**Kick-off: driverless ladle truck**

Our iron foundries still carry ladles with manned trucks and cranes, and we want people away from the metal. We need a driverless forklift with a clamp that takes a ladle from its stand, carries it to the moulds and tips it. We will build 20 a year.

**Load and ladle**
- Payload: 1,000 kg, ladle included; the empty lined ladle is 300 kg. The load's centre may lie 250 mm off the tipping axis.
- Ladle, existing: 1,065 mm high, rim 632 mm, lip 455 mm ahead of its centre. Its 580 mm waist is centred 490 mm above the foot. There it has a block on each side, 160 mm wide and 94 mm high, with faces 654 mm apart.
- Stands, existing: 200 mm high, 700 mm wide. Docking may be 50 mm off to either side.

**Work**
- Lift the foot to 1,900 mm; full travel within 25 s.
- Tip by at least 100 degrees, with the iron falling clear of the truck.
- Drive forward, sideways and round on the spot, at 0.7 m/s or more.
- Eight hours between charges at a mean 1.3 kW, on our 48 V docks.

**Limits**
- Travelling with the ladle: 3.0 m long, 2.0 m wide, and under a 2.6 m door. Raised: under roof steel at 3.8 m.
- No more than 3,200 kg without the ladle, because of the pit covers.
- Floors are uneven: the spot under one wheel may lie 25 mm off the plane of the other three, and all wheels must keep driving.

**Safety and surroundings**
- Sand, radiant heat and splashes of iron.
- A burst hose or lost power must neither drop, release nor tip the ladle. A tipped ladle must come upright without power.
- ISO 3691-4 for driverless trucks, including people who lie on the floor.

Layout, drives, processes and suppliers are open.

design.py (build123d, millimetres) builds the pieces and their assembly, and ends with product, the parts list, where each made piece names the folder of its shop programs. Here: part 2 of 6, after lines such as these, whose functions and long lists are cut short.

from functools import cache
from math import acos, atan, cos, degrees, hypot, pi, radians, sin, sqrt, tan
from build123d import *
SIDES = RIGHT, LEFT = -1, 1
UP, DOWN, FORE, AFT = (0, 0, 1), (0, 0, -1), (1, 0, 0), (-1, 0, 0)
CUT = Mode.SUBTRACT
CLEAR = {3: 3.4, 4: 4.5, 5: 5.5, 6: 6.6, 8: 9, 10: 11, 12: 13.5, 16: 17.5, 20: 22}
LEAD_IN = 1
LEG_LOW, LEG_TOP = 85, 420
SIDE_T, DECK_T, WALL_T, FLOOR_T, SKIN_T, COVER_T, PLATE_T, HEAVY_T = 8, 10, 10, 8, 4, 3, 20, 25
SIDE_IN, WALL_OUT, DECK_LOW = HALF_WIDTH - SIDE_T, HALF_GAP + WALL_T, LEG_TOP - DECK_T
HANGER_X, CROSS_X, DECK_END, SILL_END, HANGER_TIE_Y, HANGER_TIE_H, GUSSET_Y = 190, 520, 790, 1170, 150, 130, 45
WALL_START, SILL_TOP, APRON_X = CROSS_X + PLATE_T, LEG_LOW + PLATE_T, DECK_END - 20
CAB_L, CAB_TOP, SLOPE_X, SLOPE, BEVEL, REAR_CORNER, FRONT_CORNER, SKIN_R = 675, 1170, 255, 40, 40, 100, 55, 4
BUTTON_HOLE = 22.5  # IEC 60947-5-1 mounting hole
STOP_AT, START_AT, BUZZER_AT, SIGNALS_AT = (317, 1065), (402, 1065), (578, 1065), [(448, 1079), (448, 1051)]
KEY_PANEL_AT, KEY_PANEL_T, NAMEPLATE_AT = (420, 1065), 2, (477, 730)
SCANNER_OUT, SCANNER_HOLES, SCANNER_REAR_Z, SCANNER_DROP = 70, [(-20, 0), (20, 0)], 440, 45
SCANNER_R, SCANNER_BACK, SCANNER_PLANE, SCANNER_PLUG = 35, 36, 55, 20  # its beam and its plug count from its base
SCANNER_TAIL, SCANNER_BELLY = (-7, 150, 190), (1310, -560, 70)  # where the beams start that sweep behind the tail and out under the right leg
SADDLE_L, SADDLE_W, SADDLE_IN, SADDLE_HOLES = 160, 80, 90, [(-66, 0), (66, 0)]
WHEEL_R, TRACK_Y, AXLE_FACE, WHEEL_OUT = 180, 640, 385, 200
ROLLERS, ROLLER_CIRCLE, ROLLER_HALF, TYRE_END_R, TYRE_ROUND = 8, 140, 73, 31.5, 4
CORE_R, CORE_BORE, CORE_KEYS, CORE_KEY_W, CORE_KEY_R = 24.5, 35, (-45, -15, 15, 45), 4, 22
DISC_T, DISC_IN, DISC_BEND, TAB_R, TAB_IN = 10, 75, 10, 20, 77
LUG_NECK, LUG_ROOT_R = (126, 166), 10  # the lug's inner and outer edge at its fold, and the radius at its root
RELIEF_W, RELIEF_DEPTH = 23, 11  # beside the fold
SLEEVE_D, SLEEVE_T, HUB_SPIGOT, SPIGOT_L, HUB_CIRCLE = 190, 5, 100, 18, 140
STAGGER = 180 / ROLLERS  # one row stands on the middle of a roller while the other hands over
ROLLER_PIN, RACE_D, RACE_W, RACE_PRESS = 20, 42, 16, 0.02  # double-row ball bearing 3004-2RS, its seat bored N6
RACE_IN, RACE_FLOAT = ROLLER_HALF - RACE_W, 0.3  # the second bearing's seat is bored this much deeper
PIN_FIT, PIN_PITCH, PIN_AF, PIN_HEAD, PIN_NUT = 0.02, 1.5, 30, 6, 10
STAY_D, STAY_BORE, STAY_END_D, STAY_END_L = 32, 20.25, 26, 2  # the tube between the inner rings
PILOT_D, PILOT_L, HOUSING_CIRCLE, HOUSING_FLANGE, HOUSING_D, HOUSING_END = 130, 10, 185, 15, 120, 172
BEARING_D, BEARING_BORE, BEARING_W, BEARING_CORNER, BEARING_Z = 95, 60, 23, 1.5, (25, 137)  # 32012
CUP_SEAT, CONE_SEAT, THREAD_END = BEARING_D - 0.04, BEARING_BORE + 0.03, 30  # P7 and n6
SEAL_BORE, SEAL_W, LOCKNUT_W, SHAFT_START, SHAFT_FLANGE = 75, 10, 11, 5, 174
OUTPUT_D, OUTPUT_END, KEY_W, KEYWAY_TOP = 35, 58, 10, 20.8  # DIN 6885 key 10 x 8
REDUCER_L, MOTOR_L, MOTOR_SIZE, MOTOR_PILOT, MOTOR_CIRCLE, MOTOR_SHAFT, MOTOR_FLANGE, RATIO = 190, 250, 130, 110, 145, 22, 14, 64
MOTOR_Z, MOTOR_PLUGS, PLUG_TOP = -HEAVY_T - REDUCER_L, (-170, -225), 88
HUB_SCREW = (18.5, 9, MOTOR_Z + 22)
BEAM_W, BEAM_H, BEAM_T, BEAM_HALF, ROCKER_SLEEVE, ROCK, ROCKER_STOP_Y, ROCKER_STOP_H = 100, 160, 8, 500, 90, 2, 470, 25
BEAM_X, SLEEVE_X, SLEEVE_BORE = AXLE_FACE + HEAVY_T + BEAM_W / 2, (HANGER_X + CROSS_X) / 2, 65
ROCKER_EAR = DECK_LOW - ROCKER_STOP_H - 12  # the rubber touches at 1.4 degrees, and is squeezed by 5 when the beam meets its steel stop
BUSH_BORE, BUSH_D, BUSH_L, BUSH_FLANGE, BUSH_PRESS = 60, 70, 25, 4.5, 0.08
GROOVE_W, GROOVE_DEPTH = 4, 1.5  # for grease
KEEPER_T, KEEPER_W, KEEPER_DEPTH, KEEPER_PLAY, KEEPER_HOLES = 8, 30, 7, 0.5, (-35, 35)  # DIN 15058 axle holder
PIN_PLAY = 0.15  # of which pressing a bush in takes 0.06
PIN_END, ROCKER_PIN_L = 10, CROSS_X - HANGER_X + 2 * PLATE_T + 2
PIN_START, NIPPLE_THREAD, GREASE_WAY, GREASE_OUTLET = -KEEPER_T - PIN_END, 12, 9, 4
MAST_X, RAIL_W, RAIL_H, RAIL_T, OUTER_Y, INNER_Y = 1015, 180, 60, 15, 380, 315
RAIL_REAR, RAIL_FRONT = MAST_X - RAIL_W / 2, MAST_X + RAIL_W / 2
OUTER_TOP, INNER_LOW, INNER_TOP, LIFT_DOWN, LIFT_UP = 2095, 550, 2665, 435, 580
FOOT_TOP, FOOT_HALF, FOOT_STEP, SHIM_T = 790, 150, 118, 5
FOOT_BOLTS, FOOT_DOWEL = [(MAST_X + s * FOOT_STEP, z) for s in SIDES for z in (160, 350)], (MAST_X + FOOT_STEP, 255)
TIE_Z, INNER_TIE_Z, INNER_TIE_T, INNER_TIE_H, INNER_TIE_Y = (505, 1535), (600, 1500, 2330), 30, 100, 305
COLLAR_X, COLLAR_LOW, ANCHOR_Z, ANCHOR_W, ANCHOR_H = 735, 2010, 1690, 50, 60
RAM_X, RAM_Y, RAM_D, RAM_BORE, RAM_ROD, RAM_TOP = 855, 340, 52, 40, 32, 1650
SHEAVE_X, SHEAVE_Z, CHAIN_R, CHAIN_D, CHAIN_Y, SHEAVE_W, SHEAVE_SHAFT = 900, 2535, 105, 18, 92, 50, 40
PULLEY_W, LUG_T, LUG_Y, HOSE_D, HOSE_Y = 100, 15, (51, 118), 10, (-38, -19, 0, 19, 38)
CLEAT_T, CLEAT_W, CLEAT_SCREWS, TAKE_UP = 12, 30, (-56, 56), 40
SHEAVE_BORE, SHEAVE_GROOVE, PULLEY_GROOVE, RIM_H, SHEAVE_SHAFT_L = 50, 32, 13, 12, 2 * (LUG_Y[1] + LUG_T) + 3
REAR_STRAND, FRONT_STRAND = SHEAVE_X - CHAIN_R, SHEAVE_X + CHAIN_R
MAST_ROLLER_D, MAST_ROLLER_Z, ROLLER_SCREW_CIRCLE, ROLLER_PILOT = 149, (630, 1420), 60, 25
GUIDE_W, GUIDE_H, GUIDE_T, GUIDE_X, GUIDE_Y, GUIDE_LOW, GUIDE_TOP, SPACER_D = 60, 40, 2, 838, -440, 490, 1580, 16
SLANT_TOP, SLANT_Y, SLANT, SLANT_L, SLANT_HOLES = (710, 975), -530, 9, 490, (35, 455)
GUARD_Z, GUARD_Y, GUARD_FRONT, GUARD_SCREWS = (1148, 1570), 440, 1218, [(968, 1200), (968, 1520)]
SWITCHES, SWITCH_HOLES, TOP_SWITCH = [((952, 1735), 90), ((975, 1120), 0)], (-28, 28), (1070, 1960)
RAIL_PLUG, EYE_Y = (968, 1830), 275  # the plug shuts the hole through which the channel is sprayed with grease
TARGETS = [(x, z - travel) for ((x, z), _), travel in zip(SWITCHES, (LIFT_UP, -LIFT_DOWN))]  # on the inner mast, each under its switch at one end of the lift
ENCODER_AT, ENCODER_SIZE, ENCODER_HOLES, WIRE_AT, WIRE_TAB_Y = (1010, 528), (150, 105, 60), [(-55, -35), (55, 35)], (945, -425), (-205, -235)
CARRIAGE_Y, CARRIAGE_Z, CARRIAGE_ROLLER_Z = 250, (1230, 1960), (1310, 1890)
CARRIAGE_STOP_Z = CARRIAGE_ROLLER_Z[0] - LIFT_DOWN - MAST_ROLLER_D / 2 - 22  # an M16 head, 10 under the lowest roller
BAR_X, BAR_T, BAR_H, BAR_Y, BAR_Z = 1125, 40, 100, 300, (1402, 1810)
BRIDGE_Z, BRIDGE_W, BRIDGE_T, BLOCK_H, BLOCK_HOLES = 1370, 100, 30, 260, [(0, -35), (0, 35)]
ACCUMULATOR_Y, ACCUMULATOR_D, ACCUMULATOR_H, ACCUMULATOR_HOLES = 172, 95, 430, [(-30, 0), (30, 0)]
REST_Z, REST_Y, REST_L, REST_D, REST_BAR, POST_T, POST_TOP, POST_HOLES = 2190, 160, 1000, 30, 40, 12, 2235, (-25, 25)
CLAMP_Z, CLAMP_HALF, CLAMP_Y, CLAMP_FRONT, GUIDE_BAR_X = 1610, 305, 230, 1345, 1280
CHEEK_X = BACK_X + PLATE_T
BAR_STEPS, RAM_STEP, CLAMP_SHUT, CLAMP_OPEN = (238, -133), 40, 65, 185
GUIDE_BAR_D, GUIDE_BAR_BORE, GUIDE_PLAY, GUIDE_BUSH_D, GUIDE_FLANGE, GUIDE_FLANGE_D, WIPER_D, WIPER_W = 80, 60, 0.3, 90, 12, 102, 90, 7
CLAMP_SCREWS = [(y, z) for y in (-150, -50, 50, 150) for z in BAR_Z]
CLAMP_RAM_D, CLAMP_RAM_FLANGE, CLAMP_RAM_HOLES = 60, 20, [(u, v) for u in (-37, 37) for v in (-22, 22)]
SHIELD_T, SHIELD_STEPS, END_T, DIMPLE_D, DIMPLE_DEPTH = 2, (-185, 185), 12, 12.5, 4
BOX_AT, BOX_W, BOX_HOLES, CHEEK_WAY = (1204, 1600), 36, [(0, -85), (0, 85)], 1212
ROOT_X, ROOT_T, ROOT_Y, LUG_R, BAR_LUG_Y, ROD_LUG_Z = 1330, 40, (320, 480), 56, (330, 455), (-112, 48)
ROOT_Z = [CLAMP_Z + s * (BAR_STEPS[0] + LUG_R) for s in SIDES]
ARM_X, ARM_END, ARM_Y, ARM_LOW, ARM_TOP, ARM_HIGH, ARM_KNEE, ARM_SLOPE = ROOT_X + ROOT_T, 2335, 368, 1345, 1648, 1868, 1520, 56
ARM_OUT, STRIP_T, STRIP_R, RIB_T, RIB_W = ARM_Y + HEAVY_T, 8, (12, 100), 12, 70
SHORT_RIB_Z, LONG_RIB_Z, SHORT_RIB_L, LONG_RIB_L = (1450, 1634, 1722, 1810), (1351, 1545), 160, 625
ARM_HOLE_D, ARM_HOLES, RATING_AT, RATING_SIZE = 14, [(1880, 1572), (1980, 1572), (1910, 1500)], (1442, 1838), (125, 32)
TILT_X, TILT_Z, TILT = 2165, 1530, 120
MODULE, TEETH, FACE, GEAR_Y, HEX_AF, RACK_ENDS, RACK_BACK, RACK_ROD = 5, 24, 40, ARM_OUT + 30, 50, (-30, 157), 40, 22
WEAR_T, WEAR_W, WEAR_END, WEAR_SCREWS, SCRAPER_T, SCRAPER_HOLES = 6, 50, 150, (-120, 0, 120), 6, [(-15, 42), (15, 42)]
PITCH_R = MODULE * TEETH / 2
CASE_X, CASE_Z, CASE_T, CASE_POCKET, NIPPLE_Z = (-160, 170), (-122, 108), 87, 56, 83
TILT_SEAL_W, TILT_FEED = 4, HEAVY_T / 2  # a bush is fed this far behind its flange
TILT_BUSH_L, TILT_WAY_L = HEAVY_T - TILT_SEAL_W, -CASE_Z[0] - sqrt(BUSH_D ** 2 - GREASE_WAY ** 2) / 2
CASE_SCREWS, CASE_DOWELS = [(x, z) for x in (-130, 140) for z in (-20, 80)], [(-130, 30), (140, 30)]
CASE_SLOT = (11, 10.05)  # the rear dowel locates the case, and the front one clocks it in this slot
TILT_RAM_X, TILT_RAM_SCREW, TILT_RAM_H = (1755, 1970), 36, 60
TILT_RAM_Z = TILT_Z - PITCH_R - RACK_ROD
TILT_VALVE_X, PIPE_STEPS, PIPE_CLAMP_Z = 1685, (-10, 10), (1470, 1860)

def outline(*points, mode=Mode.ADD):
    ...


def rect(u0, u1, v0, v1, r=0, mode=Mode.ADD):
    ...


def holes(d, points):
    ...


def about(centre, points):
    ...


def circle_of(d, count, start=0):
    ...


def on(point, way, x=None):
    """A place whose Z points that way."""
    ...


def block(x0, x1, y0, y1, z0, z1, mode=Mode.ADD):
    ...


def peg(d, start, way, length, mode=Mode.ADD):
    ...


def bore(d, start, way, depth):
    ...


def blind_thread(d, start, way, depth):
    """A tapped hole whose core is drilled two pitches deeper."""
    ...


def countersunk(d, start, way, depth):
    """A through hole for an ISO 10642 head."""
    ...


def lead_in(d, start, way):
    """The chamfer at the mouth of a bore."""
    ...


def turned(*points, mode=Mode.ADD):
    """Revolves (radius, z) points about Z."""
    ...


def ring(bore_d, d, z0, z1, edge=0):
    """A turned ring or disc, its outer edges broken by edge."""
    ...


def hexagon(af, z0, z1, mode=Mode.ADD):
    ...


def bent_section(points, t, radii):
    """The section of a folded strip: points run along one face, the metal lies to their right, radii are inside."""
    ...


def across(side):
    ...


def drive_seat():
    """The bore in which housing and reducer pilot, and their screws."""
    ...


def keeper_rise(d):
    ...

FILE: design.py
def make_scanner_saddle():
    """About the leg floor's underside. The belly scanner hangs in it, head down, and comes out with it from below."""
    rise = SCANNER_BELLY[2] + SCANNER_PLANE - LEG_LOW
    half = [(SADDLE_L / 2, -COVER_T), (SADDLE_IN / 2, -COVER_T), (SADDLE_IN / 2, rise)]
    with BuildPart() as saddle:
        extrude(Plane.XZ * bent_section([*half, *[(-x, z) for x, z in half[::-1]]], COVER_T, [COVER_T] * 4), SADDLE_W / 2, both=True)
        for u, v in SADDLE_HOLES:
            bore(CLEAR[6], (u, v, 0), DOWN, COVER_T)
        for u, v in SCANNER_HOLES:
            bore(CLEAR[5], (u, v, rise), UP, COVER_T)
    return saddle.part


def make_key_panel():
    with BuildPart() as panel:
        with BuildSketch():
            with Locations(KEY_PANEL_AT):
                RectangleRounded(95, 64, 6)
            holes(BUTTON_HOLE, [START_AT])
            holes(12.5, SIGNALS_AT)
        extrude(amount=KEY_PANEL_T)
    return panel.part


def make_nameplate():
    with BuildPart() as plate:
        with BuildSketch():
            RectangleRounded(122, 100, 4)
        extrude(amount=1)
    return plate.part


# Wheels

ROLLER_R = WHEEL_R - ROLLER_CIRCLE
DIAGONAL = sqrt(0.5)
BEND_START = TAB_IN / DIAGONAL - DISC_IN - DISC_BEND * tan(pi / 8)
WHEEL_SCREWS = circle_of(HUB_CIRCLE, ROLLERS, 180 + STAGGER / 2)


def roller_place(hand, k):
    """Roller k in its row; its Z is the roller's axis."""
    return Rot(0, 0, 360 * k / ROLLERS) * on((ROLLER_CIRCLE, 0, 0), (0, hand, 1), FORE)


def make_wheel_disc(hand, inner):
    """A ring with eight lugs folded square to the rollers; the inner one is bolted to the shaft, half the stagger off its rollers."""
    near, far = LUG_NECK
    leg = (DISC_IN - TAB_IN * DIAGONAL) / DIAGONAL - DISC_BEND * tan(pi / 8)
    root = [(far, 0), (far, BEND_START), (near, BEND_START), (near, BEND_START - RELIEF_DEPTH), (near - RELIEF_W, BEND_START - RELIEF_DEPTH)]
    with BuildPart(mode=Mode.PRIVATE) as lug:
        with BuildSketch(Plane.XZ.offset(-BEND_START)) as neck:
            rect(near, far, DISC_IN, DISC_IN + DISC_T)
        revolve(neck.sketch, Axis((0, BEND_START, DISC_IN - DISC_BEND), AFT), 45)
        with BuildSketch(Plane(roller_place(1, 0)).offset(TAB_IN)):
            with BuildLine():
                head = CenterArc((0, 0), TAB_R, 15, 145)
                Polyline(head @ 1, (near - ROLLER_CIRCLE, -leg), (far - ROLLER_CIRCLE, -leg), head @ 0)
            make_face()
            holes(ROLLER_PIN, [(0, 0)])
        extrude(amount=DISC_T)
    with BuildPart() as disc:
        with BuildSketch(Plane.XY.offset(DISC_IN)) as star:
            outline(*[Vector(p).rotate(Axis.Z, 360 * k / ROLLERS) for k in range(ROLLERS) for p in root])
            fillet(star.vertices().sort_by_distance((0, 0))[:2 * ROLLERS], LUG_ROOT_R)
            holes(HUB_SPIGOT + 0.3 if inner else SLEEVE_D - 20, [(0, 0)])
            if inner:
                holes(CLEAR[12], circle_of(HUB_CIRCLE, ROLLERS, hand * STAGGER / 2))
        extrude(amount=DISC_T)
        with PolarLocations(0, ROLLERS):
            add(lug.part)
        if hand < 0:
            mirror(about=Plane.XZ, mode=Mode.REPLACE)
    return disc.part


def make_inner_disc_rh():
    return make_wheel_disc(1, True)


def make_inner_disc_lh():
    return make_wheel_disc(-1, True)


def make_outer_disc_rh():
    return make_wheel_disc(1, False)


def make_outer_disc_lh():
    return make_wheel_disc(-1, False)


def make_wheel_sleeve():
    with BuildPart() as sleeve:
        ring(SLEEVE_D - 2 * SLEEVE_T, SLEEVE_D, -DISC_IN, DISC_IN)
    return sleeve.part


def roller_core_section():
    r, c = (RACE_D - RACE_PRESS) / 2, LEAD_IN / 2
    half = lambda shoulder: [(CORE_R, ROLLER_HALF), (r + c, ROLLER_HALF), (r, ROLLER_HALF - c), (r, shoulder), (CORE_BORE / 2, shoulder)]
    return [*half(RACE_IN - RACE_FLOAT), *[(x, -z) for x, z in half(RACE_IN)[::-1]]]


def make_roller_core():
    """The first bearing is pressed against its shoulder, the second only as far as the tube, so that the nut loads no balls. The grooves key the tyre."""
    with BuildPart() as core:
        with BuildSketch(Plane.XZ):
            outline(*roller_core_section())
            for z in CORE_KEYS:
                rect(CORE_KEY_R, ROLLER_R, z - CORE_KEY_W / 2, z + CORE_KEY_W / 2, mode=CUT)
        revolve(axis=Axis.Z)
    return core.part


def make_mecanum_roller_tyre():
    """Polyurethane rubber of 92 Shore A, cured on its primed core. Its outer arc keeps the wheel round."""
    with BuildPart() as tyre:
        with BuildSketch(Plane.XZ) as section:
            with BuildLine():
                outer = ThreePointArc((TYRE_END_R, -ROLLER_HALF), (ROLLER_R, 0), (TYRE_END_R, ROLLER_HALF))
                Polyline(outer @ 1, (CORE_KEY_R, ROLLER_HALF), (CORE_KEY_R, -ROLLER_HALF), outer @ 0)
            make_face()
            fillet(section.vertices().group_by(Axis.X)[-1], TYRE_ROUND)
        revolve(axis=Axis.Z)
        add(make_roller_core(), mode=CUT)
    return tyre.part


def race_parting(play):
    """Where a roller's bearing parts: the balls count to the inner ring, the seals to the outer."""
    half = [(14 + play, RACE_W / 2), (14 + play, RACE_W / 2 - 2 + play), (18 + play, RACE_W / 2 - 2 + play)]
    return [*half, *[(x, -z) for x, z in half[::-1]]]


def make_roller_bearing():
    r, w, c = RACE_D / 2, RACE_W / 2, LEAD_IN / 2
    with BuildPart() as bearing:
        turned(*race_parting(0.02), (r - c, -w), (r, c - w), (r, w - c), (r - c, w))
    return bearing.part


def make_roller_inner_ring():
    with BuildPart() as race:
        turned(*race_parting(0), (ROLLER_PIN / 2, -RACE_W / 2), (ROLLER_PIN / 2, RACE_W / 2))
    return race.part


def make_roller_tube():
    """Clamped between the inner rings, it takes most of the bending off the pin."""
    r, end, c = STAY_BORE / 2, STAY_END_D / 2, LEAD_IN / 2
    half = [(r, RACE_IN - c), (r + c, RACE_IN), (end, RACE_IN), (end, RACE_IN - STAY_END_L), (STAY_D / 2, RACE_IN - STAY_END_L - STAY_D / 2 + end)]
    with BuildPart() as tube:
        turned(*half, *[(x, -z) for x, z in half[::-1]])
    return tube.part


def make_roller_spacer():
    """One at each end of a roller."""
    with BuildPart() as spacer:
        ring(STAY_BORE, STAY_END_D, 0, TAB_IN - ROLLER_HALF)
    return spacer.part


TAB_OUT = TAB_IN + DISC_T
PIN_RUN_OUT, PIN_TIP = PIN_PITCH - TAB_OUT, -TAB_OUT - PIN_NUT - 2 * PIN_PITCH
SHANK_R = (ROLLER_PIN - PIN_FIT) / 2
PIN_SHANK = [(0, PIN_TIP), (SHANK_R - PIN_PITCH, PIN_TIP), (SHANK_R, PIN_TIP + PIN_PITCH), (SHANK_R, TAB_OUT)]


def make_roller_pin():
    """About the roller's middle. It lies at full diameter in both lugs, and its thread runs out with no undercut. The nut, at 120 N m, clamps both lugs against
    spacers, inner rings and tube, so that each lug braces the other.."""
    with BuildPart() as pin:
        turned(*PIN_SHANK, (0, TAB_OUT))
        hexagon(PIN_AF, TAB_OUT, TAB_OUT + PIN_HEAD)
    return pin.part


def make_hub_housing():
    r, c = CUP_SEAT / 2, LEAD_IN
    with BuildPart() as housing:
        turned((r + c, -PILOT_L), (PILOT_D / 2 - c, -PILOT_L), (PILOT_D / 2 - 0.03, c - PILOT_L), (PILOT_D / 2 - 0.03, 0), (HOUSING_CIRCLE / 2 + 12, 0),
               (HOUSING_CIRCLE / 2 + 12, HOUSING_FLANGE), (HOUSING_D / 2 + 5, HOUSING_FLANGE), (HOUSING_D / 2, HOUSING_FLANGE + 5), (HOUSING_D / 2, HOUSING_END - c),
               (HOUSING_D / 2 - c, HOUSING_END), (r + c, HOUSING_END), (r, HOUSING_END - c), (r, BEARING_Z[1]), (r - 5, BEARING_Z[1]),
               (r - 5, BEARING_Z[0] + BEARING_W), (r, BEARING_Z[0] + BEARING_W), (r, c - PILOT_L))
        with BuildSketch(), Locations(*circle_of(HOUSING_CIRCLE, 8)):
            Circle(CLEAR[12] / 2)
        extrude(amount=HOUSING_FLANGE, mode=CUT)
    return housing.part


def make_hub_cone():
    with BuildPart() as cone:
        ring(BEARING_BORE, 78, 0, BEARING_W, LEAD_IN)
        chamfer(cone.edges().filter_by(GeomType.CIRCLE).sort_by_distance((0, 0, BEARING_W))[0], BEARING_CORNER)
    return cone.part


def make_wheel_shaft():
    r, c, face, shoulder = BEARING_BORE / 2, LEAD_IN, WHEEL_OUT - DISC_T, BEARING_Z[1] + BEARING_W
    with BuildPart() as shaft:
        turned((OUTPUT_D / 2 + c, SHAFT_START), (r - 1.5, SHAFT_START), (r, SHAFT_START + 1.5), (r, THREAD_END), (CONE_SEAT / 2, THREAD_END + c), (CONE_SEAT / 2, shoulder),
               (SEAL_BORE / 2 - c, shoulder), (SEAL_BORE / 2, shoulder + c), (SEAL_BORE / 2, SHAFT_FLANGE), (HUB_CIRCLE / 2 + 12, SHAFT_FLANGE), (HUB_CIRCLE / 2 + 12, face), (HUB_SPIGOT / 2, face),
               (HUB_SPIGOT / 2, face + SPIGOT_L - c), (HUB_SPIGOT / 2 - c, face + SPIGOT_L), (22, face + SPIGOT_L), (22, OUTPUT_END + 2), (OUTPUT_D / 2, OUTPUT_END + 2), (OUTPUT_D / 2, SHAFT_START + c))
        fillet(shaft.edges().filter_by(GeomType.CIRCLE).sort_by_distance((r, 0, shoulder))[0], BEARING_CORNER)
        block(0, KEYWAY_TOP, -KEY_W / 2, KEY_W / 2, SHAFT_START, OUTPUT_END + 2, CUT)
        with BuildSketch(Plane.XY.offset(SHAFT_FLANGE)), Locations(*WHEEL_SCREWS):
            Circle(6)
        extrude(amount=face - SHAFT_FLANGE, mode=CUT)
    return shaft.part


def make_locknut():  # KM 12
    with BuildPart() as nut:
        turned((30, 0), (40, 0), (40, LOCKNUT_W - 3), (36.5, LOCKNUT_W), (30, LOCKNUT_W))
        with PolarLocations(40, 4):
            Box(6, 7, 3 * LOCKNUT_W, mode=CUT)
    return nut.part


def make_reducer():
    """Z as in the wheel drive."""
    with BuildPart() as case:
        with BuildSketch(Plane.XY.offset(-HEAVY_T)):
            RectangleRounded(155, 155, 8)
            holes(12, circle_of(HOUSING_CIRCLE, 4, 45))
        extrude(amount=-20)
        ring(0, PILOT_D - 0.04, -HEAVY_T - 1, PILOT_L - HEAVY_T, LEAD_IN)
        ring(0, 142, MOTOR_Z + 40, -HEAVY_T - 20, 3)
        with BuildSketch(Plane.XY.offset(MOTOR_Z)):
            RectangleRounded(MOTOR_SIZE, MOTOR_SIZE, 10)
        extrude(amount=40)
        for x, y in circle_of(MOTOR_CIRCLE, 4, 45):
            bore(8, (x, y, MOTOR_Z), UP, 20)
        turned((0, MOTOR_Z), (MOTOR_PILOT / 2, MOTOR_Z), (MOTOR_PILOT / 2, MOTOR_Z + 7), (31, MOTOR_Z + 7), (31, MOTOR_Z + 34), (20.03, MOTOR_Z + 34),
               (20.03, -130.2), (50.03, -130.2), (50.03, -59.8), (25.03, -59.8), (25.03, 0), (0, 0), mode=CUT)
        bore(12, HUB_SCREW, across(LEFT), MOTOR_SIZE)
    return case.part


def make_reducer_output():
    r = OUTPUT_D / 2 - 0.01
    with BuildPart() as shaft:
        turned((0, -110), (50, -110), (50, -60), (25, -60), (25, -8), (r, -8), (r, OUTPUT_END - LEAD_IN), (r - LEAD_IN, OUTPUT_END), (0, OUTPUT_END))
        block(0, KEYWAY_TOP - 0.3, 0.01 - KEY_W / 2, KEY_W / 2 - 0.01, SHAFT_START + 1, OUTPUT_END - 2)
    return shaft.part


def make_reducer_input():
    with BuildPart() as hub:
        turned((0, MOTOR_Z + 58), (MOTOR_SHAFT / 2, MOTOR_Z + 58), (MOTOR_SHAFT / 2, MOTOR_Z + 12), (29, MOTOR_Z + 12), (29, MOTOR_Z + 32), (20, MOTOR_Z + 32), (20, -130), (30, -130), (30, -110.5), (0, -110.5))
        block(0, 30, -1, 1, MOTOR_Z, MOTOR_Z + 58, CUT)
        bore(11, HUB_SCREW, across(LEFT), 30)
        bore(CLEAR[6], HUB_SCREW, across(RIGHT), HUB_SCREW[1])
        bore(6, HUB_SCREW, across(RIGHT), 40)
    return hub.part


def make_motor():
    with BuildPart() as motor:
        with BuildSketch():
            RectangleRounded(MOTOR_SIZE, MOTOR_SIZE, 10)
            holes(CLEAR[8], circle_of(MOTOR_CIRCLE, 4, 45))
        extrude(amount=-MOTOR_FLANGE)
        with BuildSketch(Plane.XY.offset(-MOTOR_FLANGE)) as body:
            Rectangle(MOTOR_SIZE, MOTOR_SIZE)
            chamfer(body.vertices(), 40)
        extrude(amount=MOTOR_FLANGE + 45 - MOTOR_L)
        ring(0, 110, -MOTOR_L, 46 - MOTOR_L, 4)
        ring(0, MOTOR_PILOT - 0.04, -1, 5, LEAD_IN)
        for z, d in zip(MOTOR_PLUGS, (30, 22)):
            peg(d, (0, 0, z), FORE, PLUG_TOP)
        turned((0, -200.2), (12.53, -200.2), (12.53, -150.2), (40.4, -150.2), (40.4, -29.8), (12.53, -29.8), (12.53, 5), (0, 5), mode=CUT)
    return motor.part


def make_motor_rotor():
    with BuildPart() as rotor:
        turned((0, -200), (12.5, -200), (12.5, -150), (40, -150), (40, -30), (12.5, -30), (12.5, 5), (MOTOR_SHAFT / 2, 5), (MOTOR_SHAFT / 2, 55), (0, 55))
    return rotor.part


# Rocker

SLEEVE_HALF = (CROSS_X - HANGER_X) / 2 - BUSH_FLANGE - 0.5


def make_rocker_beam():
    with BuildPart() as beam:
        with BuildSketch(Plane.XZ):
            RectangleRounded(BEAM_W, BEAM_H, 2 * BEAM_T)
            RectangleRounded(BEAM_W - 2 * BEAM_T, BEAM_H - 2 * BEAM_T, BEAM_T, mode=CUT)
        extrude(amount=BEAM_HALF, both=True)
        bore(ROCKER_SLEEVE + 0.4, (-BEAM_W, 0, 0), FORE, 2 * BEAM_W)
    return beam.part


def make_rocker_sleeve():
    """It reaches aft from the beam, so that one bush stands between the wheels and takes the axle's load directly. Its seats are bored after welding."""
    r, c, seat = BUSH_D / 2, LEAD_IN, SLEEVE_HALF - BUSH_L - 1
    half = [(ROCKER_SLEEVE / 2, SLEEVE_HALF), (r + c, SLEEVE_HALF), (r, SLEEVE_HALF - c), (r, seat), (SLEEVE_BORE / 2, seat)]
    with BuildPart() as sleeve:
        turned(*half, *[(x, -z) for x, z in half[::-1]])
    return sleeve.part


def make_axle_plate():
    near, ear = 390 - TRACK_Y, ROCKER_STOP_Y - TRACK_Y
    with BuildPart() as plate:
        with BuildSketch():
            outline((near, -90), (-60, -110), (70, -110), (110, -70), (110, 70), (70, 110), (-60, 110), (ear + 30, ROCKER_EAR - WHEEL_R), (ear - 30, ROCKER_EAR - WHEEL_R), (near, 90))
            drive_seat()
        extrude(amount=HEAVY_T)
        lead_in(PILOT_D, (0, 0, 0), UP)
        lead_in(PILOT_D, (0, 0, HEAVY_T), DOWN)
        blind_thread(8, (ear, ROCKER_EAR - WHEEL_R, HEAVY_T / 2), (0, -1, 0), 14)
    return plate.part


def make_rubber_stop():
    with BuildPart() as stop:
        turned((0, -10), (4, -10), (4, 0), (12.5, 0), (12.5, ROCKER_STOP_H - 2), (10.5, ROCKER_STOP_H), (0, ROCKER_STOP_H))
    return stop.part


def bush_section(length):
    r, seat, c = BUSH_BORE / 2, (BUSH_D + BUSH_PRESS) / 2, LEAD_IN
    return [(r + c, -length), (BUSH_D / 2 - c / 2, -length), (seat, c - length), (seat, 0), (BUSH_D / 2 + 7, 0), (BUSH_D / 2 + 7, BUSH_FLANGE), (r + c, BUSH_FLANGE), (r, BUSH_FLANGE - c), (r, c - length)]


def make_bush():
    with BuildPart() as bush:
        turned(*bush_section(BUSH_L))
        bore(BUSH_BORE + 2 * GROOVE_DEPTH, (0, 0, -(BUSH_L + GROOVE_W) / 2), UP, GROOVE_W)
    return bush.part


ROCKER_GREASE = [(end, way, ROCKER_PIN_L / 2 - 1 + s * (SLEEVE_HALF - BUSH_L / 2)) for s, end, way in zip(SIDES, (PIN_START, ROCKER_PIN_L), (UP, DOWN))]  # the nipple's end, the way in, the outlet
SHEAVE_GREASE = [(end, way, LUG_Y[1] + LUG_T + s * CHAIN_Y) for s, end, way in zip(SIDES, (PIN_START, SHEAVE_SHAFT_L), (UP, DOWN))]


def make_kept_pin(d, length, grease):
    """A pin from z = PIN_START to length, with the keeper's slot just under z = 0, and grease ways that open opposite the slot."""
    with BuildPart() as pin:
        ring(0, d - PIN_PLAY, PIN_START, length, 2 * LEAD_IN)
        block(-d, d, d / 2 - KEEPER_DEPTH, d, -KEEPER_T - KEEPER_PLAY, 0, CUT)
        for end, way, outlet in grease:  # for nipples M10 x 1
            depth = abs(outlet - end) + GREASE_OUTLET
            bore(10, (0, 0, end), way, NIPPLE_THREAD)
            bore(GREASE_WAY, (0, 0, end), way, depth)
            with Locations(on((0, 0, end), way) * Pos(0, 0, depth)):
                Cone(GREASE_WAY / 2, 0, 0.3 * GREASE_WAY, align=(Align.CENTER, Align.CENTER, Align.MIN), mode=CUT)
            bore(GREASE_OUTLET, (0, 0, outlet), across(RIGHT), d)
    return pin.part


def make_rocker_pin():
    return make_kept_pin(BUSH_BORE, ROCKER_PIN_L, ROCKER_GREASE)


def make_keeper():
    with BuildPart() as keeper:
        with BuildSketch():
            RectangleRounded(100, KEEPER_W - 0.4, 3)
            holes(CLEAR[10], [(u, 0) for u in KEEPER_HOLES])
        extrude(amount=KEEPER_T)
    return keeper.part


# Mast

ROLLER_SCREWS = circle_of(ROLLER_SCREW_CIRCLE, 4, 45)


def channel(z0, z1):
    """An upright with its back on y = 0 and its flanges toward +Y."""
    with BuildSketch(Plane.XY.offset(z0)) as section:
        rect(-RAIL_W / 2, RAIL_W / 2, 0, RAIL_H)
        rect(RAIL_T - RAIL_W / 2, RAIL_W / 2 - RAIL_T, RAIL_T, RAIL_H, mode=CUT)
    extrude(section.sketch, z1 - z0)


def along(centre, angle, step):
    return (centre[0] + step * cos(radians(angle)), centre[1] + step * sin(radians(angle)))


def make_outer_upright(side):
    fittings = [*((8, p) for p in (*GUARD_SCREWS, RAIL_PLUG)), *((19, p) for p, _ in SWITCHES), (12, TOP_SWITCH), *((5, along(p, a, u)) for p, a in SWITCHES for u in SWITCH_HOLES)]
    with BuildPart() as upright:
        channel(SILL_TOP, OUTER_TOP)
        for d, (x, z) in fittings if side == RIGHT else ():
            bore(d, (x - MAST_X, 0, z), across(LEFT), RAIL_T)
    return upright.part


def make_outer_upright_left():
    return make_outer_upright(LEFT)


def make_outer_upright_right():
    return make_outer_upright(RIGHT)


def make_inner_upright():
    with BuildPart() as upright:
        channel(INNER_LOW, INNER_TOP)
        for z in MAST_ROLLER_Z:
            bore(ROLLER_PILOT, (0, 0, z), across(LEFT), RAIL_T)
            for u, v in ROLLER_SCREWS:
                countersunk(12, (u, RAIL_T, z + v), across(RIGHT), RAIL_T)
        for d, (x, z) in ((16, (MAST_X, CARRIAGE_STOP_Z)), *((8, p) for p in TARGETS)):
            bore(d, (x - MAST_X, 0, z), across(LEFT), RAIL_T)
    return upright.part


def make_mast_foot():
    half = [(FOOT_HALF, SILL_TOP), (FOOT_HALF, DECK_LOW - 20), (RAIL_W / 2 - 10, LEG_TOP + 10), (RAIL_W / 2 - 10, FOOT_TOP)]
    with BuildPart() as foot:
        with BuildSketch():
            outline(*[(MAST_X + u, z) for u, z in half], *[(MAST_X - u, z) for u, z in half[::-1]])
            rect(MAST_X - 30, MAST_X + 30, FOOT_TOP - 120, FOOT_TOP - 55, 12, CUT)
            holes(CLEAR[20], FOOT_BOLTS)
            holes(16, [FOOT_DOWEL])
            holes(6, about(ENCODER_AT, ENCODER_HOLES))
        extrude(amount=HEAVY_T)
    return foot.part


def make_outer_tie():
    """It joins the uprights behind the inner mast and steadies the cylinders."""
    ear, clear = -GUIDE_Y - GUIDE_H / 2, RAIL_REAR - INNER_TIE_T - 6
    half = [(DECK_END + 20, ear), (GUIDE_X + 28, ear), (GUIDE_X + 28, OUTER_Y + 15), (RAIL_REAR, OUTER_Y), (RAIL_REAR, INNER_Y + 5), (clear, INNER_TIE_Y + 7)]
    with BuildPart() as tie:
        with BuildSketch():
            outline(*half, *[(x, -y) for x, y in half[::-1]])
            holes(RAM_D + 1, [(RAM_X, s * RAM_Y) for s in SIDES])
        extrude(amount=PLATE_T)
        blind_thread(8, (GUIDE_X, -ear, PLATE_T / 2), across(LEFT), 18)
    return tie.part


def make_collar_cheek():
    with BuildPart() as cheek:
        with BuildSketch():
            outline((COLLAR_X, OUTER_TOP), (RAIL_FRONT, OUTER_TOP), (RAIL_FRONT, COLLAR_LOW), (REAR_STRAND + 40, COLLAR_LOW), (REAR_STRAND + 30, ANCHOR_Z - 8), (REAR_STRAND - 30, ANCHOR_Z - 8),
                    (COLLAR_X + 12, COLLAR_LOW - 38), (COLLAR_X - 50, COLLAR_LOW + 12), (COLLAR_X - 50, COLLAR_LOW + 42), (COLLAR_X, COLLAR_LOW + 25))
        extrude(amount=PLATE_T)
    return cheek.part


def make_collar_bar():
    with BuildPart() as bar:
        with BuildSketch():
            rect(-OUTER_Y, OUTER_Y, COLLAR_LOW, OUTER_TOP)
        extrude(amount=PLATE_T)
    return bar.part


def make_anchor_bar():
    with BuildPart() as bar:
        with BuildSketch():
            Rectangle(ANCHOR_W, 2 * OUTER_Y)
            holes(CLEAR[16], [(0, s * CHAIN_Y) for s in SIDES])
        extrude(amount=ANCHOR_H)
        for y in CLEAT_SCREWS:
            blind_thread(6, (ANCHOR_W / 2, y, ANCHOR_H / 2), AFT, 15)
    return bar.part


def make_inner_tie():
    with BuildPart() as tie:
        with BuildSketch():
            Rectangle(INNER_TIE_T, 2 * INNER_TIE_Y)
        extrude(amount=INNER_TIE_H / 2, both=True)
    return tie.part


def make_mast_head():
    half = [(RAM_X - 32, RAM_Y + 32), (RAM_X + 32, RAM_Y + 32), (RAIL_REAR + 10, INNER_Y + 5), (RAIL_FRONT, INNER_Y + 5)]
    with BuildPart() as head:
        with BuildSketch():
            outline(*half, *[(x, -y) for x, y in half[::-1]])
            holes(CLEAR[20] + 1, [(RAM_X, s * RAM_Y) for s in SIDES])
            holes(6, [(WIRE_AT[0], y) for y in WIRE_TAB_Y])
            holes(16, [(MAST_X, s * EYE_Y) for s in SIDES])
        extrude(amount=HEAVY_T)
    return head.part


def make_sheave_lug():
    with BuildPart() as lug:
        with BuildSketch():
            Circle(55)
            rect(-55, 55, 0, INNER_TOP - SHEAVE_Z)
            holes(SHEAVE_SHAFT + 0.3, [(0, 0)])
            holes(10, [(u, keeper_rise(SHEAVE_SHAFT)) for u in KEEPER_HOLES])
        extrude(amount=LUG_T)
        lead_in(SHEAVE_SHAFT + 0.3, (0, 0, LUG_T), DOWN)
    return lug.part


def make_sheave_shaft():
    return make_kept_pin(SHEAVE_SHAFT, SHEAVE_SHAFT_L, SHEAVE_GREASE)


def make_sheave():
    w, tread, r = SHEAVE_W / 2 - 1, CHAIN_R - CHAIN_D / 2, SHEAVE_BORE / 2
    half = [(r, w - LEAD_IN), (r + LEAD_IN, w), (tread + RIM_H - 1, w), (tread + RIM_H, w - 1), (tread + RIM_H, SHEAVE_GROOVE / 2), (tread, SHEAVE_GROOVE / 2)]
    with BuildPart() as sheave:
        turned(*half, *[(x, -z) for x, z in half[::-1]])
    return sheave.part


def make_sheave_bush():
    w, r = SHEAVE_W / 2, SHEAVE_SHAFT / 2
    half = [(r, w - LEAD_IN), (r + LEAD_IN, w), (SHEAVE_BORE / 2 - 0.5, w), ((SHEAVE_BORE + BUSH_PRESS) / 2, w - LEAD_IN)]
    with BuildPart() as bush:
        turned(*half, *[(x, -z) for x, z in half[::-1]])
    return bush.part


def make_hose_pulley():
    w, root, r = PULLEY_W / 2, CHAIN_R - HOSE_D / 2, SHEAVE_SHAFT / 2 + 0.15
    rim, g = root + RIM_H, PULLEY_GROOVE / 2
    grooves = [p for y in HOSE_Y for p in ((rim, y - g), (root, y - g), (root, y + g), (rim, y + g))]
    with BuildPart() as pulley:
        turned((r + LEAD_IN, -w), (rim, -w), *grooves, (rim, w), (r + LEAD_IN, w), (r, w - LEAD_IN), (r, LEAD_IN - w))
    return pulley.part


def make_roller_pivot():
    """The fixed part of a combined bearing, its side roller set 0.5 clear of the channel."""
    with BuildPart() as pivot:
        turned((0, -10), (ROLLER_PILOT / 2 - 1, -10), (ROLLER_PILOT / 2 - 0.02, -9), (ROLLER_PILOT / 2 - 0.02, 0), (50, 0), (50, 7), (45, 7), (45, 44), (50, 44), (50, 46), (0, 46))
        peg(30, (-20, 0, OUTER_Y - RAIL_T - INNER_Y - 15.5), FORE, 40)
        for u, v in ROLLER_SCREWS:
            bore(12, (u, v, 0), UP, 24)
    return pivot.part


def make_lift_barrel():
    top = RAM_TOP - SILL_TOP
    with BuildPart() as tube:
        ring(0, RAM_D, 0, top, 2)
        turned((0, top - 90 - LIFT_DOWN - LIFT_UP), (RAM_BORE / 2, top - 90 - LIFT_DOWN - LIFT_UP), (RAM_BORE / 2, top - 50), (RAM_ROD / 2, top - 50), (RAM_ROD / 2, top), (0, top), mode=CUT)
        bore(12, (0, 0, 0), UP, 25)
    return tube.part


def make_lift_rod():
    foot, r = RAM_TOP - 90 - LIFT_UP - INNER_TOP, RAM_ROD / 2 - 0.03
    with BuildPart() as rod:
        turned((0, foot), (RAM_BORE / 2 - 0.03, foot), (RAM_BORE / 2 - 0.03, foot + 40), (r, foot + 40), (r, 0), (10, 0), (10, HEAVY_T + 24), (0, HEAVY_T + 24))
    return rod.part


CLEVIS_H, ANCHOR_STUD = 55, 130


def make_chain_anchor():  # for leaf chain BL 634
    with BuildPart() as anchor:
        block(-13, 13, -18, 18, 0, CLEVIS_H)
        for y in (-6.8, 0, 6.8):
            block(-13, 13, y - 1.75, y + 1.75, CLEVIS_H - 24, CLEVIS_H, CUT)
        peg(16, (0, 0, 0), DOWN, ANCHOR_STUD)
        peg(7.9, (0, -21, CLEVIS_H - 12), across(LEFT), 42)
    return anchor.part


def make_hose_guide(length, steps):
    with BuildPart() as guide:
        with BuildSketch():
            RectangleRounded(GUIDE_W, GUIDE_H, 2 * GUIDE_T)
            RectangleRounded(GUIDE_W - 2 * GUIDE_T, GUIDE_H - 2 * GUIDE_T, GUIDE_T, mode=CUT)
        extrude(amount=length)
        for z in steps:
            bore(SPACER_D + 0.5, (0, -GUIDE_H, z), across(LEFT), 2 * GUIDE_H)
    return guide.part


def make_upright_guide():
    return make_hose_guide(GUIDE_TOP - GUIDE_LOW, [z + PLATE_T / 2 - GUIDE_LOW for z in TIE_Z])


def make_slanted_guide():
    return make_hose_guide(SLANT_L, SLANT_HOLES)


def make_guide_plate():
    with BuildPart() as plate:
        with BuildSketch():
            RectangleRounded(38, 52, 4)
            holes(CLEAR[8], [(0, 0)])
        extrude(amount=SKIN_T)
    return plate.part

def make_guide_web():
    with BuildPart() as web:
        with BuildSketch():
            foot = along(SLANT_TOP, SLANT - 90, SLANT_L)
            outline((CAB_L, LEG_TOP), (CAB_L + 60, LEG_TOP), (foot[0] + 15, foot[1] + 10), (SLANT_TOP[0] + 20, SLANT_TOP[1]), (CAB_L, SLANT_TOP[1]))
            holes(8, [along(SLANT_TOP, SLANT - 90, step) for step in SLANT_HOLES])
        extrude(amount=SIDE_T)
    return web.part


def make_guard():
    low, top = GUARD_Z
    start = MAST_X + 45
    with BuildPart() as guard:
        section = bent_section([(MAST_X - 65, -OUTER_Y), (MAST_X - 15, -OUTER_Y), (MAST_X + 25, SKIN_T - GUARD_Y), (GUARD_FRONT, SKIN_T - GUARD_Y)], SKIN_T, (SKIN_R, SKIN_R))
        extrude(Pos(0, 0, low) * section, top - low)
        with BuildSketch(Plane.XZ.offset(GUARD_Y)):
            outline((start + 48, top), (GUARD_FRONT, top), (GUARD_FRONT, top - 165))
            rect(start, start + 102, low + 66, low + 135, 4)
            with BuildSketch(mode=Mode.PRIVATE) as windows:
                outline((start, low + 190), (start + 104, low + 190), (start + 104, low + 228), (start + 84, low + 260), (start, low + 260))
                outline((start, low + 316), (start + 48, low + 316), (start, low + 388))
                fillet(windows.vertices(), 4)
            add(windows.sketch)
        extrude(amount=-SKIN_T, mode=CUT)
        for x, z in GUARD_SCREWS:
            bore(CLEAR[8], (x, -OUTER_Y, z), across(RIGHT), SKIN_T)
    return guard.part


def make_wire_tab():
    with BuildPart() as tab:
        with BuildSketch():
            rect(-15, 15, WIRE_AT[1] - 12, WIRE_TAB_Y[0] + 15, 6)
            holes(CLEAR[6], [(0, y) for y in WIRE_TAB_Y])
            holes(4, [(0, WIRE_AT[1])])
        extrude(amount=SKIN_T)
    return tab.part


# Carriage


def make_carriage_plate():
    low, top = CARRIAGE_Z
    with BuildPart() as plate:
        with BuildSketch():
            outline((MAST_X - 65, low), (MAST_X + 65, low), (BAR_X, BAR_Z[0] - BAR_H / 2 - 20), (BAR_X, BAR_Z[1] + BAR_H / 2 + 20), (MAST_X + 65, top), (MAST_X - 65, top))
            holes(ROLLER_PILOT, [(MAST_X, z) for z in CARRIAGE_ROLLER_Z])
            holes(CLEAR[12], [p for z in CARRIAGE_ROLLER_Z for p in about((MAST_X, z), ROLLER_SCREWS)])
        extrude(amount=PLATE_T)
    return plate.part


def make_carriage_bar(upper):
    with BuildPart() as bar:
        with BuildSketch():
            Rectangle(2 * BAR_Y, BAR_H)
            holes(16, [(y, 0) for y, z in CLAMP_SCREWS if z == BAR_Z[0]])
        extrude(amount=BAR_T)
        for s, v in [(s, v) for s in SIDES for v in POST_HOLES] if upper else ():
            blind_thread(10, (s * BAR_Y, v, BAR_T / 2), (-s, 0, 0), 22)
    return bar.part


def make_upper_bar():
    return make_carriage_bar(True)


def make_lower_bar():
    return make_carriage_bar(False)


def make_chain_bridge():
    with BuildPart() as bridge:
        with BuildSketch():
            Rectangle(BRIDGE_W, 2 * (CARRIAGE_Y - PLATE_T))
            holes(CLEAR[16], [(0, s * CHAIN_Y) for s in SIDES])
            holes(CLEAR[8], [*BLOCK_HOLES, *about((0, ACCUMULATOR_Y), ACCUMULATOR_HOLES)])
        extrude(amount=BRIDGE_T)
    return bridge.part


def make_rest_post():
    with BuildPart() as post:
        with BuildSketch():
            outline((-20, BAR_Z[1] - BAR_H / 2), (20, BAR_Z[1] - BAR_H / 2), (20, REST_Z - 130), (32, REST_Z - 90), (32, REST_Z + 15), (0, POST_TOP), (-32, POST_TOP - 12), (-32, REST_Z - 90), (-20, REST_Z - 130))
            holes(CLEAR[10] + 1, [(0, BAR_Z[1] + v) for v in POST_HOLES])
        extrude(amount=POST_T)
    return post.part


def make_rest_bar():
    with BuildPart() as bar:
        with BuildSketch():
            Rectangle(2 * BAR_Y, REST_BAR)
        extrude(amount=REST_BAR / 2, both=True)
    return bar.part


def make_rest_rod():
    with BuildPart() as rod:
        ring(0, REST_D, 0, REST_L)
    return rod.part


# Clamp

GUIDE_BAR_END = CLAMP_Y + GUIDE_FLANGE + CLAMP_OPEN + 3
BAR_LEVELS = [s * step for s in SIDES for step in BAR_STEPS]


def make_clamp_back():
    with BuildPart() as plate:
        with BuildSketch():
            rect(-CLAMP_Y - 10, CLAMP_Y + 10, CLAMP_Z - CLAMP_HALF, CLAMP_Z + CLAMP_HALF)
            rect(-185, 185, CLAMP_Z - 140, CLAMP_Z + 110, 30, CUT)
            holes(CLEAR[16], CLAMP_SCREWS)
        extrude(amount=PLATE_T)
    return plate.part


def make_clamp_cheek():
    """About the middle of the bars; turned over, it serves the other side."""
    front = CLAMP_FRONT - GUIDE_BAR_X
    with BuildPart() as cheek:
        with BuildSketch():
            rect(CHEEK_X - GUIDE_BAR_X, front, -CLAMP_HALF, CLAMP_HALF)
            holes(GUIDE_BUSH_D, [(0, v) for v in BAR_LEVELS])
            holes(CLAMP_RAM_D + 1, [(0, s * RAM_STEP) for s in SIDES])
            holes(10, about((0, RAM_STEP), CLAMP_RAM_HOLES))
            holes(6, about((BOX_AT[0] - GUIDE_BAR_X, BOX_AT[1] - CLAMP_Z), BOX_HOLES))
            holes(20, [(CHEEK_WAY - GUIDE_BAR_X, 0)])
        extrude(amount=HEAVY_T)
        for v in BAR_LEVELS:
            lead_in(GUIDE_BUSH_D, (0, v, HEAVY_T), DOWN)
            bore(6, (front, v, HEAVY_T / 2), AFT, front - GUIDE_BUSH_D / 2 + 1)  # for a grease nipple
        for v in SHIELD_STEPS:
            blind_thread(6, (front, v, HEAVY_T / 2), AFT, 12)
    return cheek.part


def make_clamp_end():
    with BuildPart() as plate:
        with BuildSketch():
            rect(CHEEK_X, CLAMP_FRONT, HEAVY_T - CLAMP_Y, CLAMP_Y - HEAVY_T)
        extrude(amount=END_T)
    return plate.part


SHIELD_HOLES, GUIDE_NIPPLES = [[(s * (CLAMP_Y - HEAVY_T / 2), v) for s in SIDES for v in steps] for steps in (SHIELD_STEPS, BAR_LEVELS)]


def make_heat_shield():
    with BuildPart() as shield:
        with BuildSketch():
            RectangleRounded(2 * CLAMP_Y, 2 * CLAMP_HALF, 8)
            holes(CLEAR[6] + 1, SHIELD_HOLES)
            holes(14, GUIDE_NIPPLES)
        extrude(amount=SHIELD_T)
    return shield.part


def make_guide_bar():
    """A quenched and tempered tube: at full grip it bears 240 MPa and slopes 0.11 over a bush, which has 0.24 of play.
    Z points to its own arm; the outer lug's set screw sits in a dimple, where the bar is least bent."""
    with BuildPart() as bar:
        ring(GUIDE_BAR_BORE, GUIDE_BAR_D - GUIDE_PLAY, -GUIDE_BAR_END, ROOT_Y[1], LEAD_IN)
        bore(DIMPLE_D, (-GUIDE_BAR_D / 2, 0, BAR_LUG_Y[1] + HEAVY_T / 2), FORE, DIMPLE_DEPTH)
    return bar.part


def guide_bush_section():
    r, seat, c, floor = GUIDE_BAR_D / 2, (GUIDE_BUSH_D + BUSH_PRESS) / 2, LEAD_IN, GUIDE_FLANGE - WIPER_W
    return [(r + c, -HEAVY_T), (GUIDE_BUSH_D / 2 - c / 2, -HEAVY_T), (seat, c - HEAVY_T), (seat, 0), (GUIDE_FLANGE_D / 2, 0), (GUIDE_FLANGE_D / 2, GUIDE_FLANGE),
            (WIPER_D / 2 + c / 2, GUIDE_FLANGE), (WIPER_D / 2, GUIDE_FLANGE - c / 2), (WIPER_D / 2, floor), (r, floor), (r, c - HEAVY_T)]


def grease_grooves(bore_d, d, z):
    """A groove round a bush, one in its bore, and a hole between them."""
    low, high = (z + s * GROOVE_W / 2 for s in SIDES)
    turned((d / 2 - 1, low), (d, low), (d, high), (d / 2 - 1, high), mode=CUT)
    bore(bore_d + 2, (0, 0, low), UP, GROOVE_W)
    bore(3, (0, 0, z), FORE, d)


def make_guide_bush():
    """Grease runs from the cheek's nipple round the outer groove and through to the inner one."""
    with BuildPart() as bush:
        turned(*guide_bush_section())
        grease_grooves(GUIDE_BAR_D, GUIDE_BUSH_D, -HEAVY_T / 2)
    return bush.part


def make_clamp_barrel():
    inner = CLAMP_Y - 45
    with BuildPart() as tube:
        with BuildSketch(Plane.XY.offset(CLAMP_Y)):
            RectangleRounded(96, 70, 8)
            holes(CLEAR[10], CLAMP_RAM_HOLES)
        extrude(amount=CLAMP_RAM_FLANGE)
        ring(0, CLAMP_RAM_D, -CLAMP_Y, CLAMP_Y + 2, 1)
        hexagon(27, -CLAMP_Y - 10, -CLAMP_Y)  # the pilot check cartridge
        turned((0, inner - 40 - CLAMP_SHUT - CLAMP_OPEN), (25, inner - 40 - CLAMP_SHUT - CLAMP_OPEN), (25, inner), (14, inner), (14, 2 * CLAMP_Y), (0, 2 * CLAMP_Y), mode=CUT)
    return tube.part


def make_clamp_rod():
    top = CLAMP_Y - 45 - CLAMP_OPEN
    with BuildPart() as rod:
        turned((0, top - 40), (24.97, top - 40), (24.97, top), (13.97, top), (13.97, BAR_LUG_Y[1]), (10, BAR_LUG_Y[1]), (10, ROOT_Y[1] + 23), (0, ROOT_Y[1] + 23))
    return rod.part


def make_lug(tapped):
    with BuildPart() as lug:
        with BuildSketch():
            Circle(LUG_R)
            rect(0, LUG_R, -LUG_R, LUG_R)
            rect(ROOT_X - GUIDE_BAR_X, 2 * LUG_R, -LUG_R, LUG_R, mode=CUT)
            holes(GUIDE_BAR_D, [(0, 0)])
        extrude(amount=HEAVY_T)
        lead_in(GUIDE_BAR_D, (0, 0, 0), UP)
        if tapped:
            bore(12, (-LUG_R, 0, HEAVY_T / 2), FORE, LUG_R)
    return lug.part


def make_bar_lug():
    return make_lug(tapped=True)


def make_plain_lug():
    return make_lug(tapped=False)


def make_rod_lug():
    with BuildPart() as lug:
        with BuildSketch() as sketch:
            rect(-LUG_R, ROOT_X - GUIDE_BAR_X, *ROD_LUG_Z)
            fillet(sketch.vertices().group_by(Axis.X)[0], 6)
            holes(CLEAR[20], [(0, 0)])
        extrude(amount=HEAVY_T)
    return lug.part


def make_arm_root():
    """Y points outward."""
    half = (ROOT_Y[1] - ROOT_Y[0]) / 2
    with BuildPart() as root:
        with BuildSketch():
            Rectangle(ROOT_T, 2 * half)
        extrude(amount=ROOT_Z[1] - ROOT_Z[0])
        for z in PIPE_CLAMP_Z:
            blind_thread(6, (0, half, z - ROOT_Z[0]), across(RIGHT), 15)
    return root.part


ARM_EDGE = [(ARM_X, ARM_HIGH), (ARM_KNEE, ARM_HIGH), (ARM_KNEE + (ARM_HIGH - ARM_TOP) / tan(radians(ARM_SLOPE)), ARM_TOP), (ARM_END, ARM_TOP)]
TILT_RAM_HOLES = [(x, TILT_RAM_Z + s * TILT_RAM_SCREW) for x in TILT_RAM_X for s in SIDES]


def make_arm_strip():
    with BuildPart() as strip:
        extrude(bent_section(ARM_EDGE, STRIP_T, STRIP_R), HEAVY_T + RIB_W)
    return strip.part


def make_tilt_bush():
    """Each has its own nipple. Both flanges lie inside the gear case, where the spent grease leaves over them."""
    with BuildPart() as bush:
        turned(*bush_section(TILT_BUSH_L))
        grease_grooves(BUSH_BORE, BUSH_D, -TILT_FEED)
    return bush.part


def make_tilt_seal():
    """Its lip, drawn free, presses on the journal and points to the ladle."""
    r, lip, c = BUSH_D / 2, JOURNAL_R - 0.7, LEAD_IN / 2
    with BuildPart() as seal:
        turned((JOURNAL_R + c, 0), (r - c, 0), (r, c), (r, TILT_SEAL_W), (lip, TILT_SEAL_W), (lip, TILT_SEAL_W / 2))
    return seal.part


def tilt_grease_way(x, y, z):
    """From a nipple M10 x 1 in the underside up to the seat of the bush about x, y."""
    bore(10, (x, y + CASE_Z[0], z), across(LEFT), NIPPLE_THREAD)
    bore(GREASE_WAY, (x, y, z), across(RIGHT), -CASE_Z[0])


def make_arm_plate(side):
    """Z points outward on the right arm; the left one is its mirror image."""
    tip, shift = TILT_Z + CASE_Z[0], STRIP_T * tan(radians(ARM_SLOPE / 2))
    under = [(x - shift * (0 < k < 3), z - STRIP_T) for k, (x, z) in enumerate(ARM_EDGE)]
    with BuildPart() as plate:
        with BuildSketch() as sketch:
            outline(*under, (ARM_END, tip), (ARM_X + LONG_RIB_L + 30, tip), (ARM_X + LONG_RIB_L, ARM_LOW), (ARM_X, ARM_LOW))
            fillet(sketch.vertices().sort_by_distance(under[1])[0], STRIP_R[0])
            fillet(sketch.vertices().sort_by_distance(under[2])[0], STRIP_R[1] + STRIP_T)
            holes(BUSH_D, [(TILT_X, TILT_Z)])
            holes(12, TILT_RAM_HOLES)
            holes(10, about((TILT_X, TILT_Z), CASE_DOWELS))
            holes(ARM_HOLE_D, ARM_HOLES)
        extrude(amount=HEAVY_T)
        lead_in(BUSH_D, (TILT_X, TILT_Z, 0), UP)
        lead_in(BUSH_D, (TILT_X, TILT_Z, HEAVY_T), DOWN)
        tilt_grease_way(TILT_X, TILT_Z, HEAVY_T - TILT_FEED)
        for x, z in about((TILT_X, TILT_Z), CASE_SCREWS):
            countersunk(10, (x, z, 0), UP, HEAVY_T)
        if side == LEFT:
            mirror(about=Plane.XY, mode=Mode.REPLACE)
    return plate.part


def make_arm_plate_left():
    return make_arm_plate(LEFT)


def make_arm_plate_right():
    return make_arm_plate(RIGHT)


def make_rating_plate():
    with BuildPart() as plate:
        with BuildSketch():
            RectangleRounded(*RATING_SIZE, 3)
        extrude(amount=1)
    return plate.part


def make_rib(length, taper):
    with BuildPart() as rib:
        with BuildSketch():
            outline((0, 0), (length, 0), (length, RIB_W - taper), (length - taper, RIB_W), (0, RIB_W))
        extrude(amount=RIB_T / 2, both=True)
    return rib.part


def make_short_rib():
    return make_rib(SHORT_RIB_L, 45)


def make_long_rib():
    return make_rib(LONG_RIB_L, 12)


CASE_CORNER, CASE_PINION_D, CASE_BAY, CASE_END_WALL, CASE_THREAD, CASE_DOWEL_DEPTH = 11, 140, 26, 7, 24, 20
RACK_WAY = (-PITCH_R - RACK_BACK - 0.1 - WEAR_T, -PITCH_R + 2 * MODULE)
RACK_OUT, ROD_DOWN = GEAR_Y - ARM_OUT, -PITCH_R - RACK_ROD


def case_room():
    """The room for pinion and rack, with a bay from which grease falls on the teeth."""
    with BuildSketch() as room:
        Circle(CASE_PINION_D / 2)
        rect(CASE_X[0] - 30, CASE_X[1] - CASE_END_WALL, *RACK_WAY, CASE_CORNER)
        with Locations((0, NIPPLE_Z / 2)):
            SlotCenterToCenter(NIPPLE_Z, CASE_BAY, rotation=90)
    return room.sketch


def make_gear_case(side):
    with BuildPart() as case:
        with BuildSketch():
            rect(*CASE_X, *CASE_Z)
        extrude(amount=CASE_T)
        extrude(case_room(), CASE_POCKET, mode=CUT)
        bore(BUSH_D, (0, 0, CASE_POCKET), UP, TILT_BUSH_L + 1)
        lead_in(BUSH_D, (0, 0, CASE_POCKET), UP)
        tilt_grease_way(0, 0, CASE_POCKET + TILT_FEED)
        for u, v in CASE_SCREWS:
            blind_thread(10, (u, v, 0), UP, CASE_THREAD)
        bore(10, (*CASE_DOWELS[0], 0), UP, CASE_DOWEL_DEPTH)
        with BuildSketch(), Locations(CASE_DOWELS[1]):
            SlotOverall(*CASE_SLOT)
        extrude(amount=CASE_DOWEL_DEPTH, mode=CUT)
        bore(10, (0, NIPPLE_Z, CASE_T), DOWN, CASE_T - CASE_POCKET)
        for u in WEAR_SCREWS:
            bore(CLEAR[5], (u, CASE_Z[0], RACK_OUT), across(LEFT), RACK_WAY[0] - CASE_Z[0])
        for u, v in SCRAPER_HOLES:
            blind_thread(5, (CASE_X[0], ROD_DOWN + u, RACK_OUT + v), FORE, 13)
        if side == LEFT:
            mirror(about=Plane.XY, mode=Mode.REPLACE)
    return case.part


def make_gear_case_left():
    return make_gear_case(LEFT)


def make_gear_case_right():
    return make_gear_case(RIGHT)
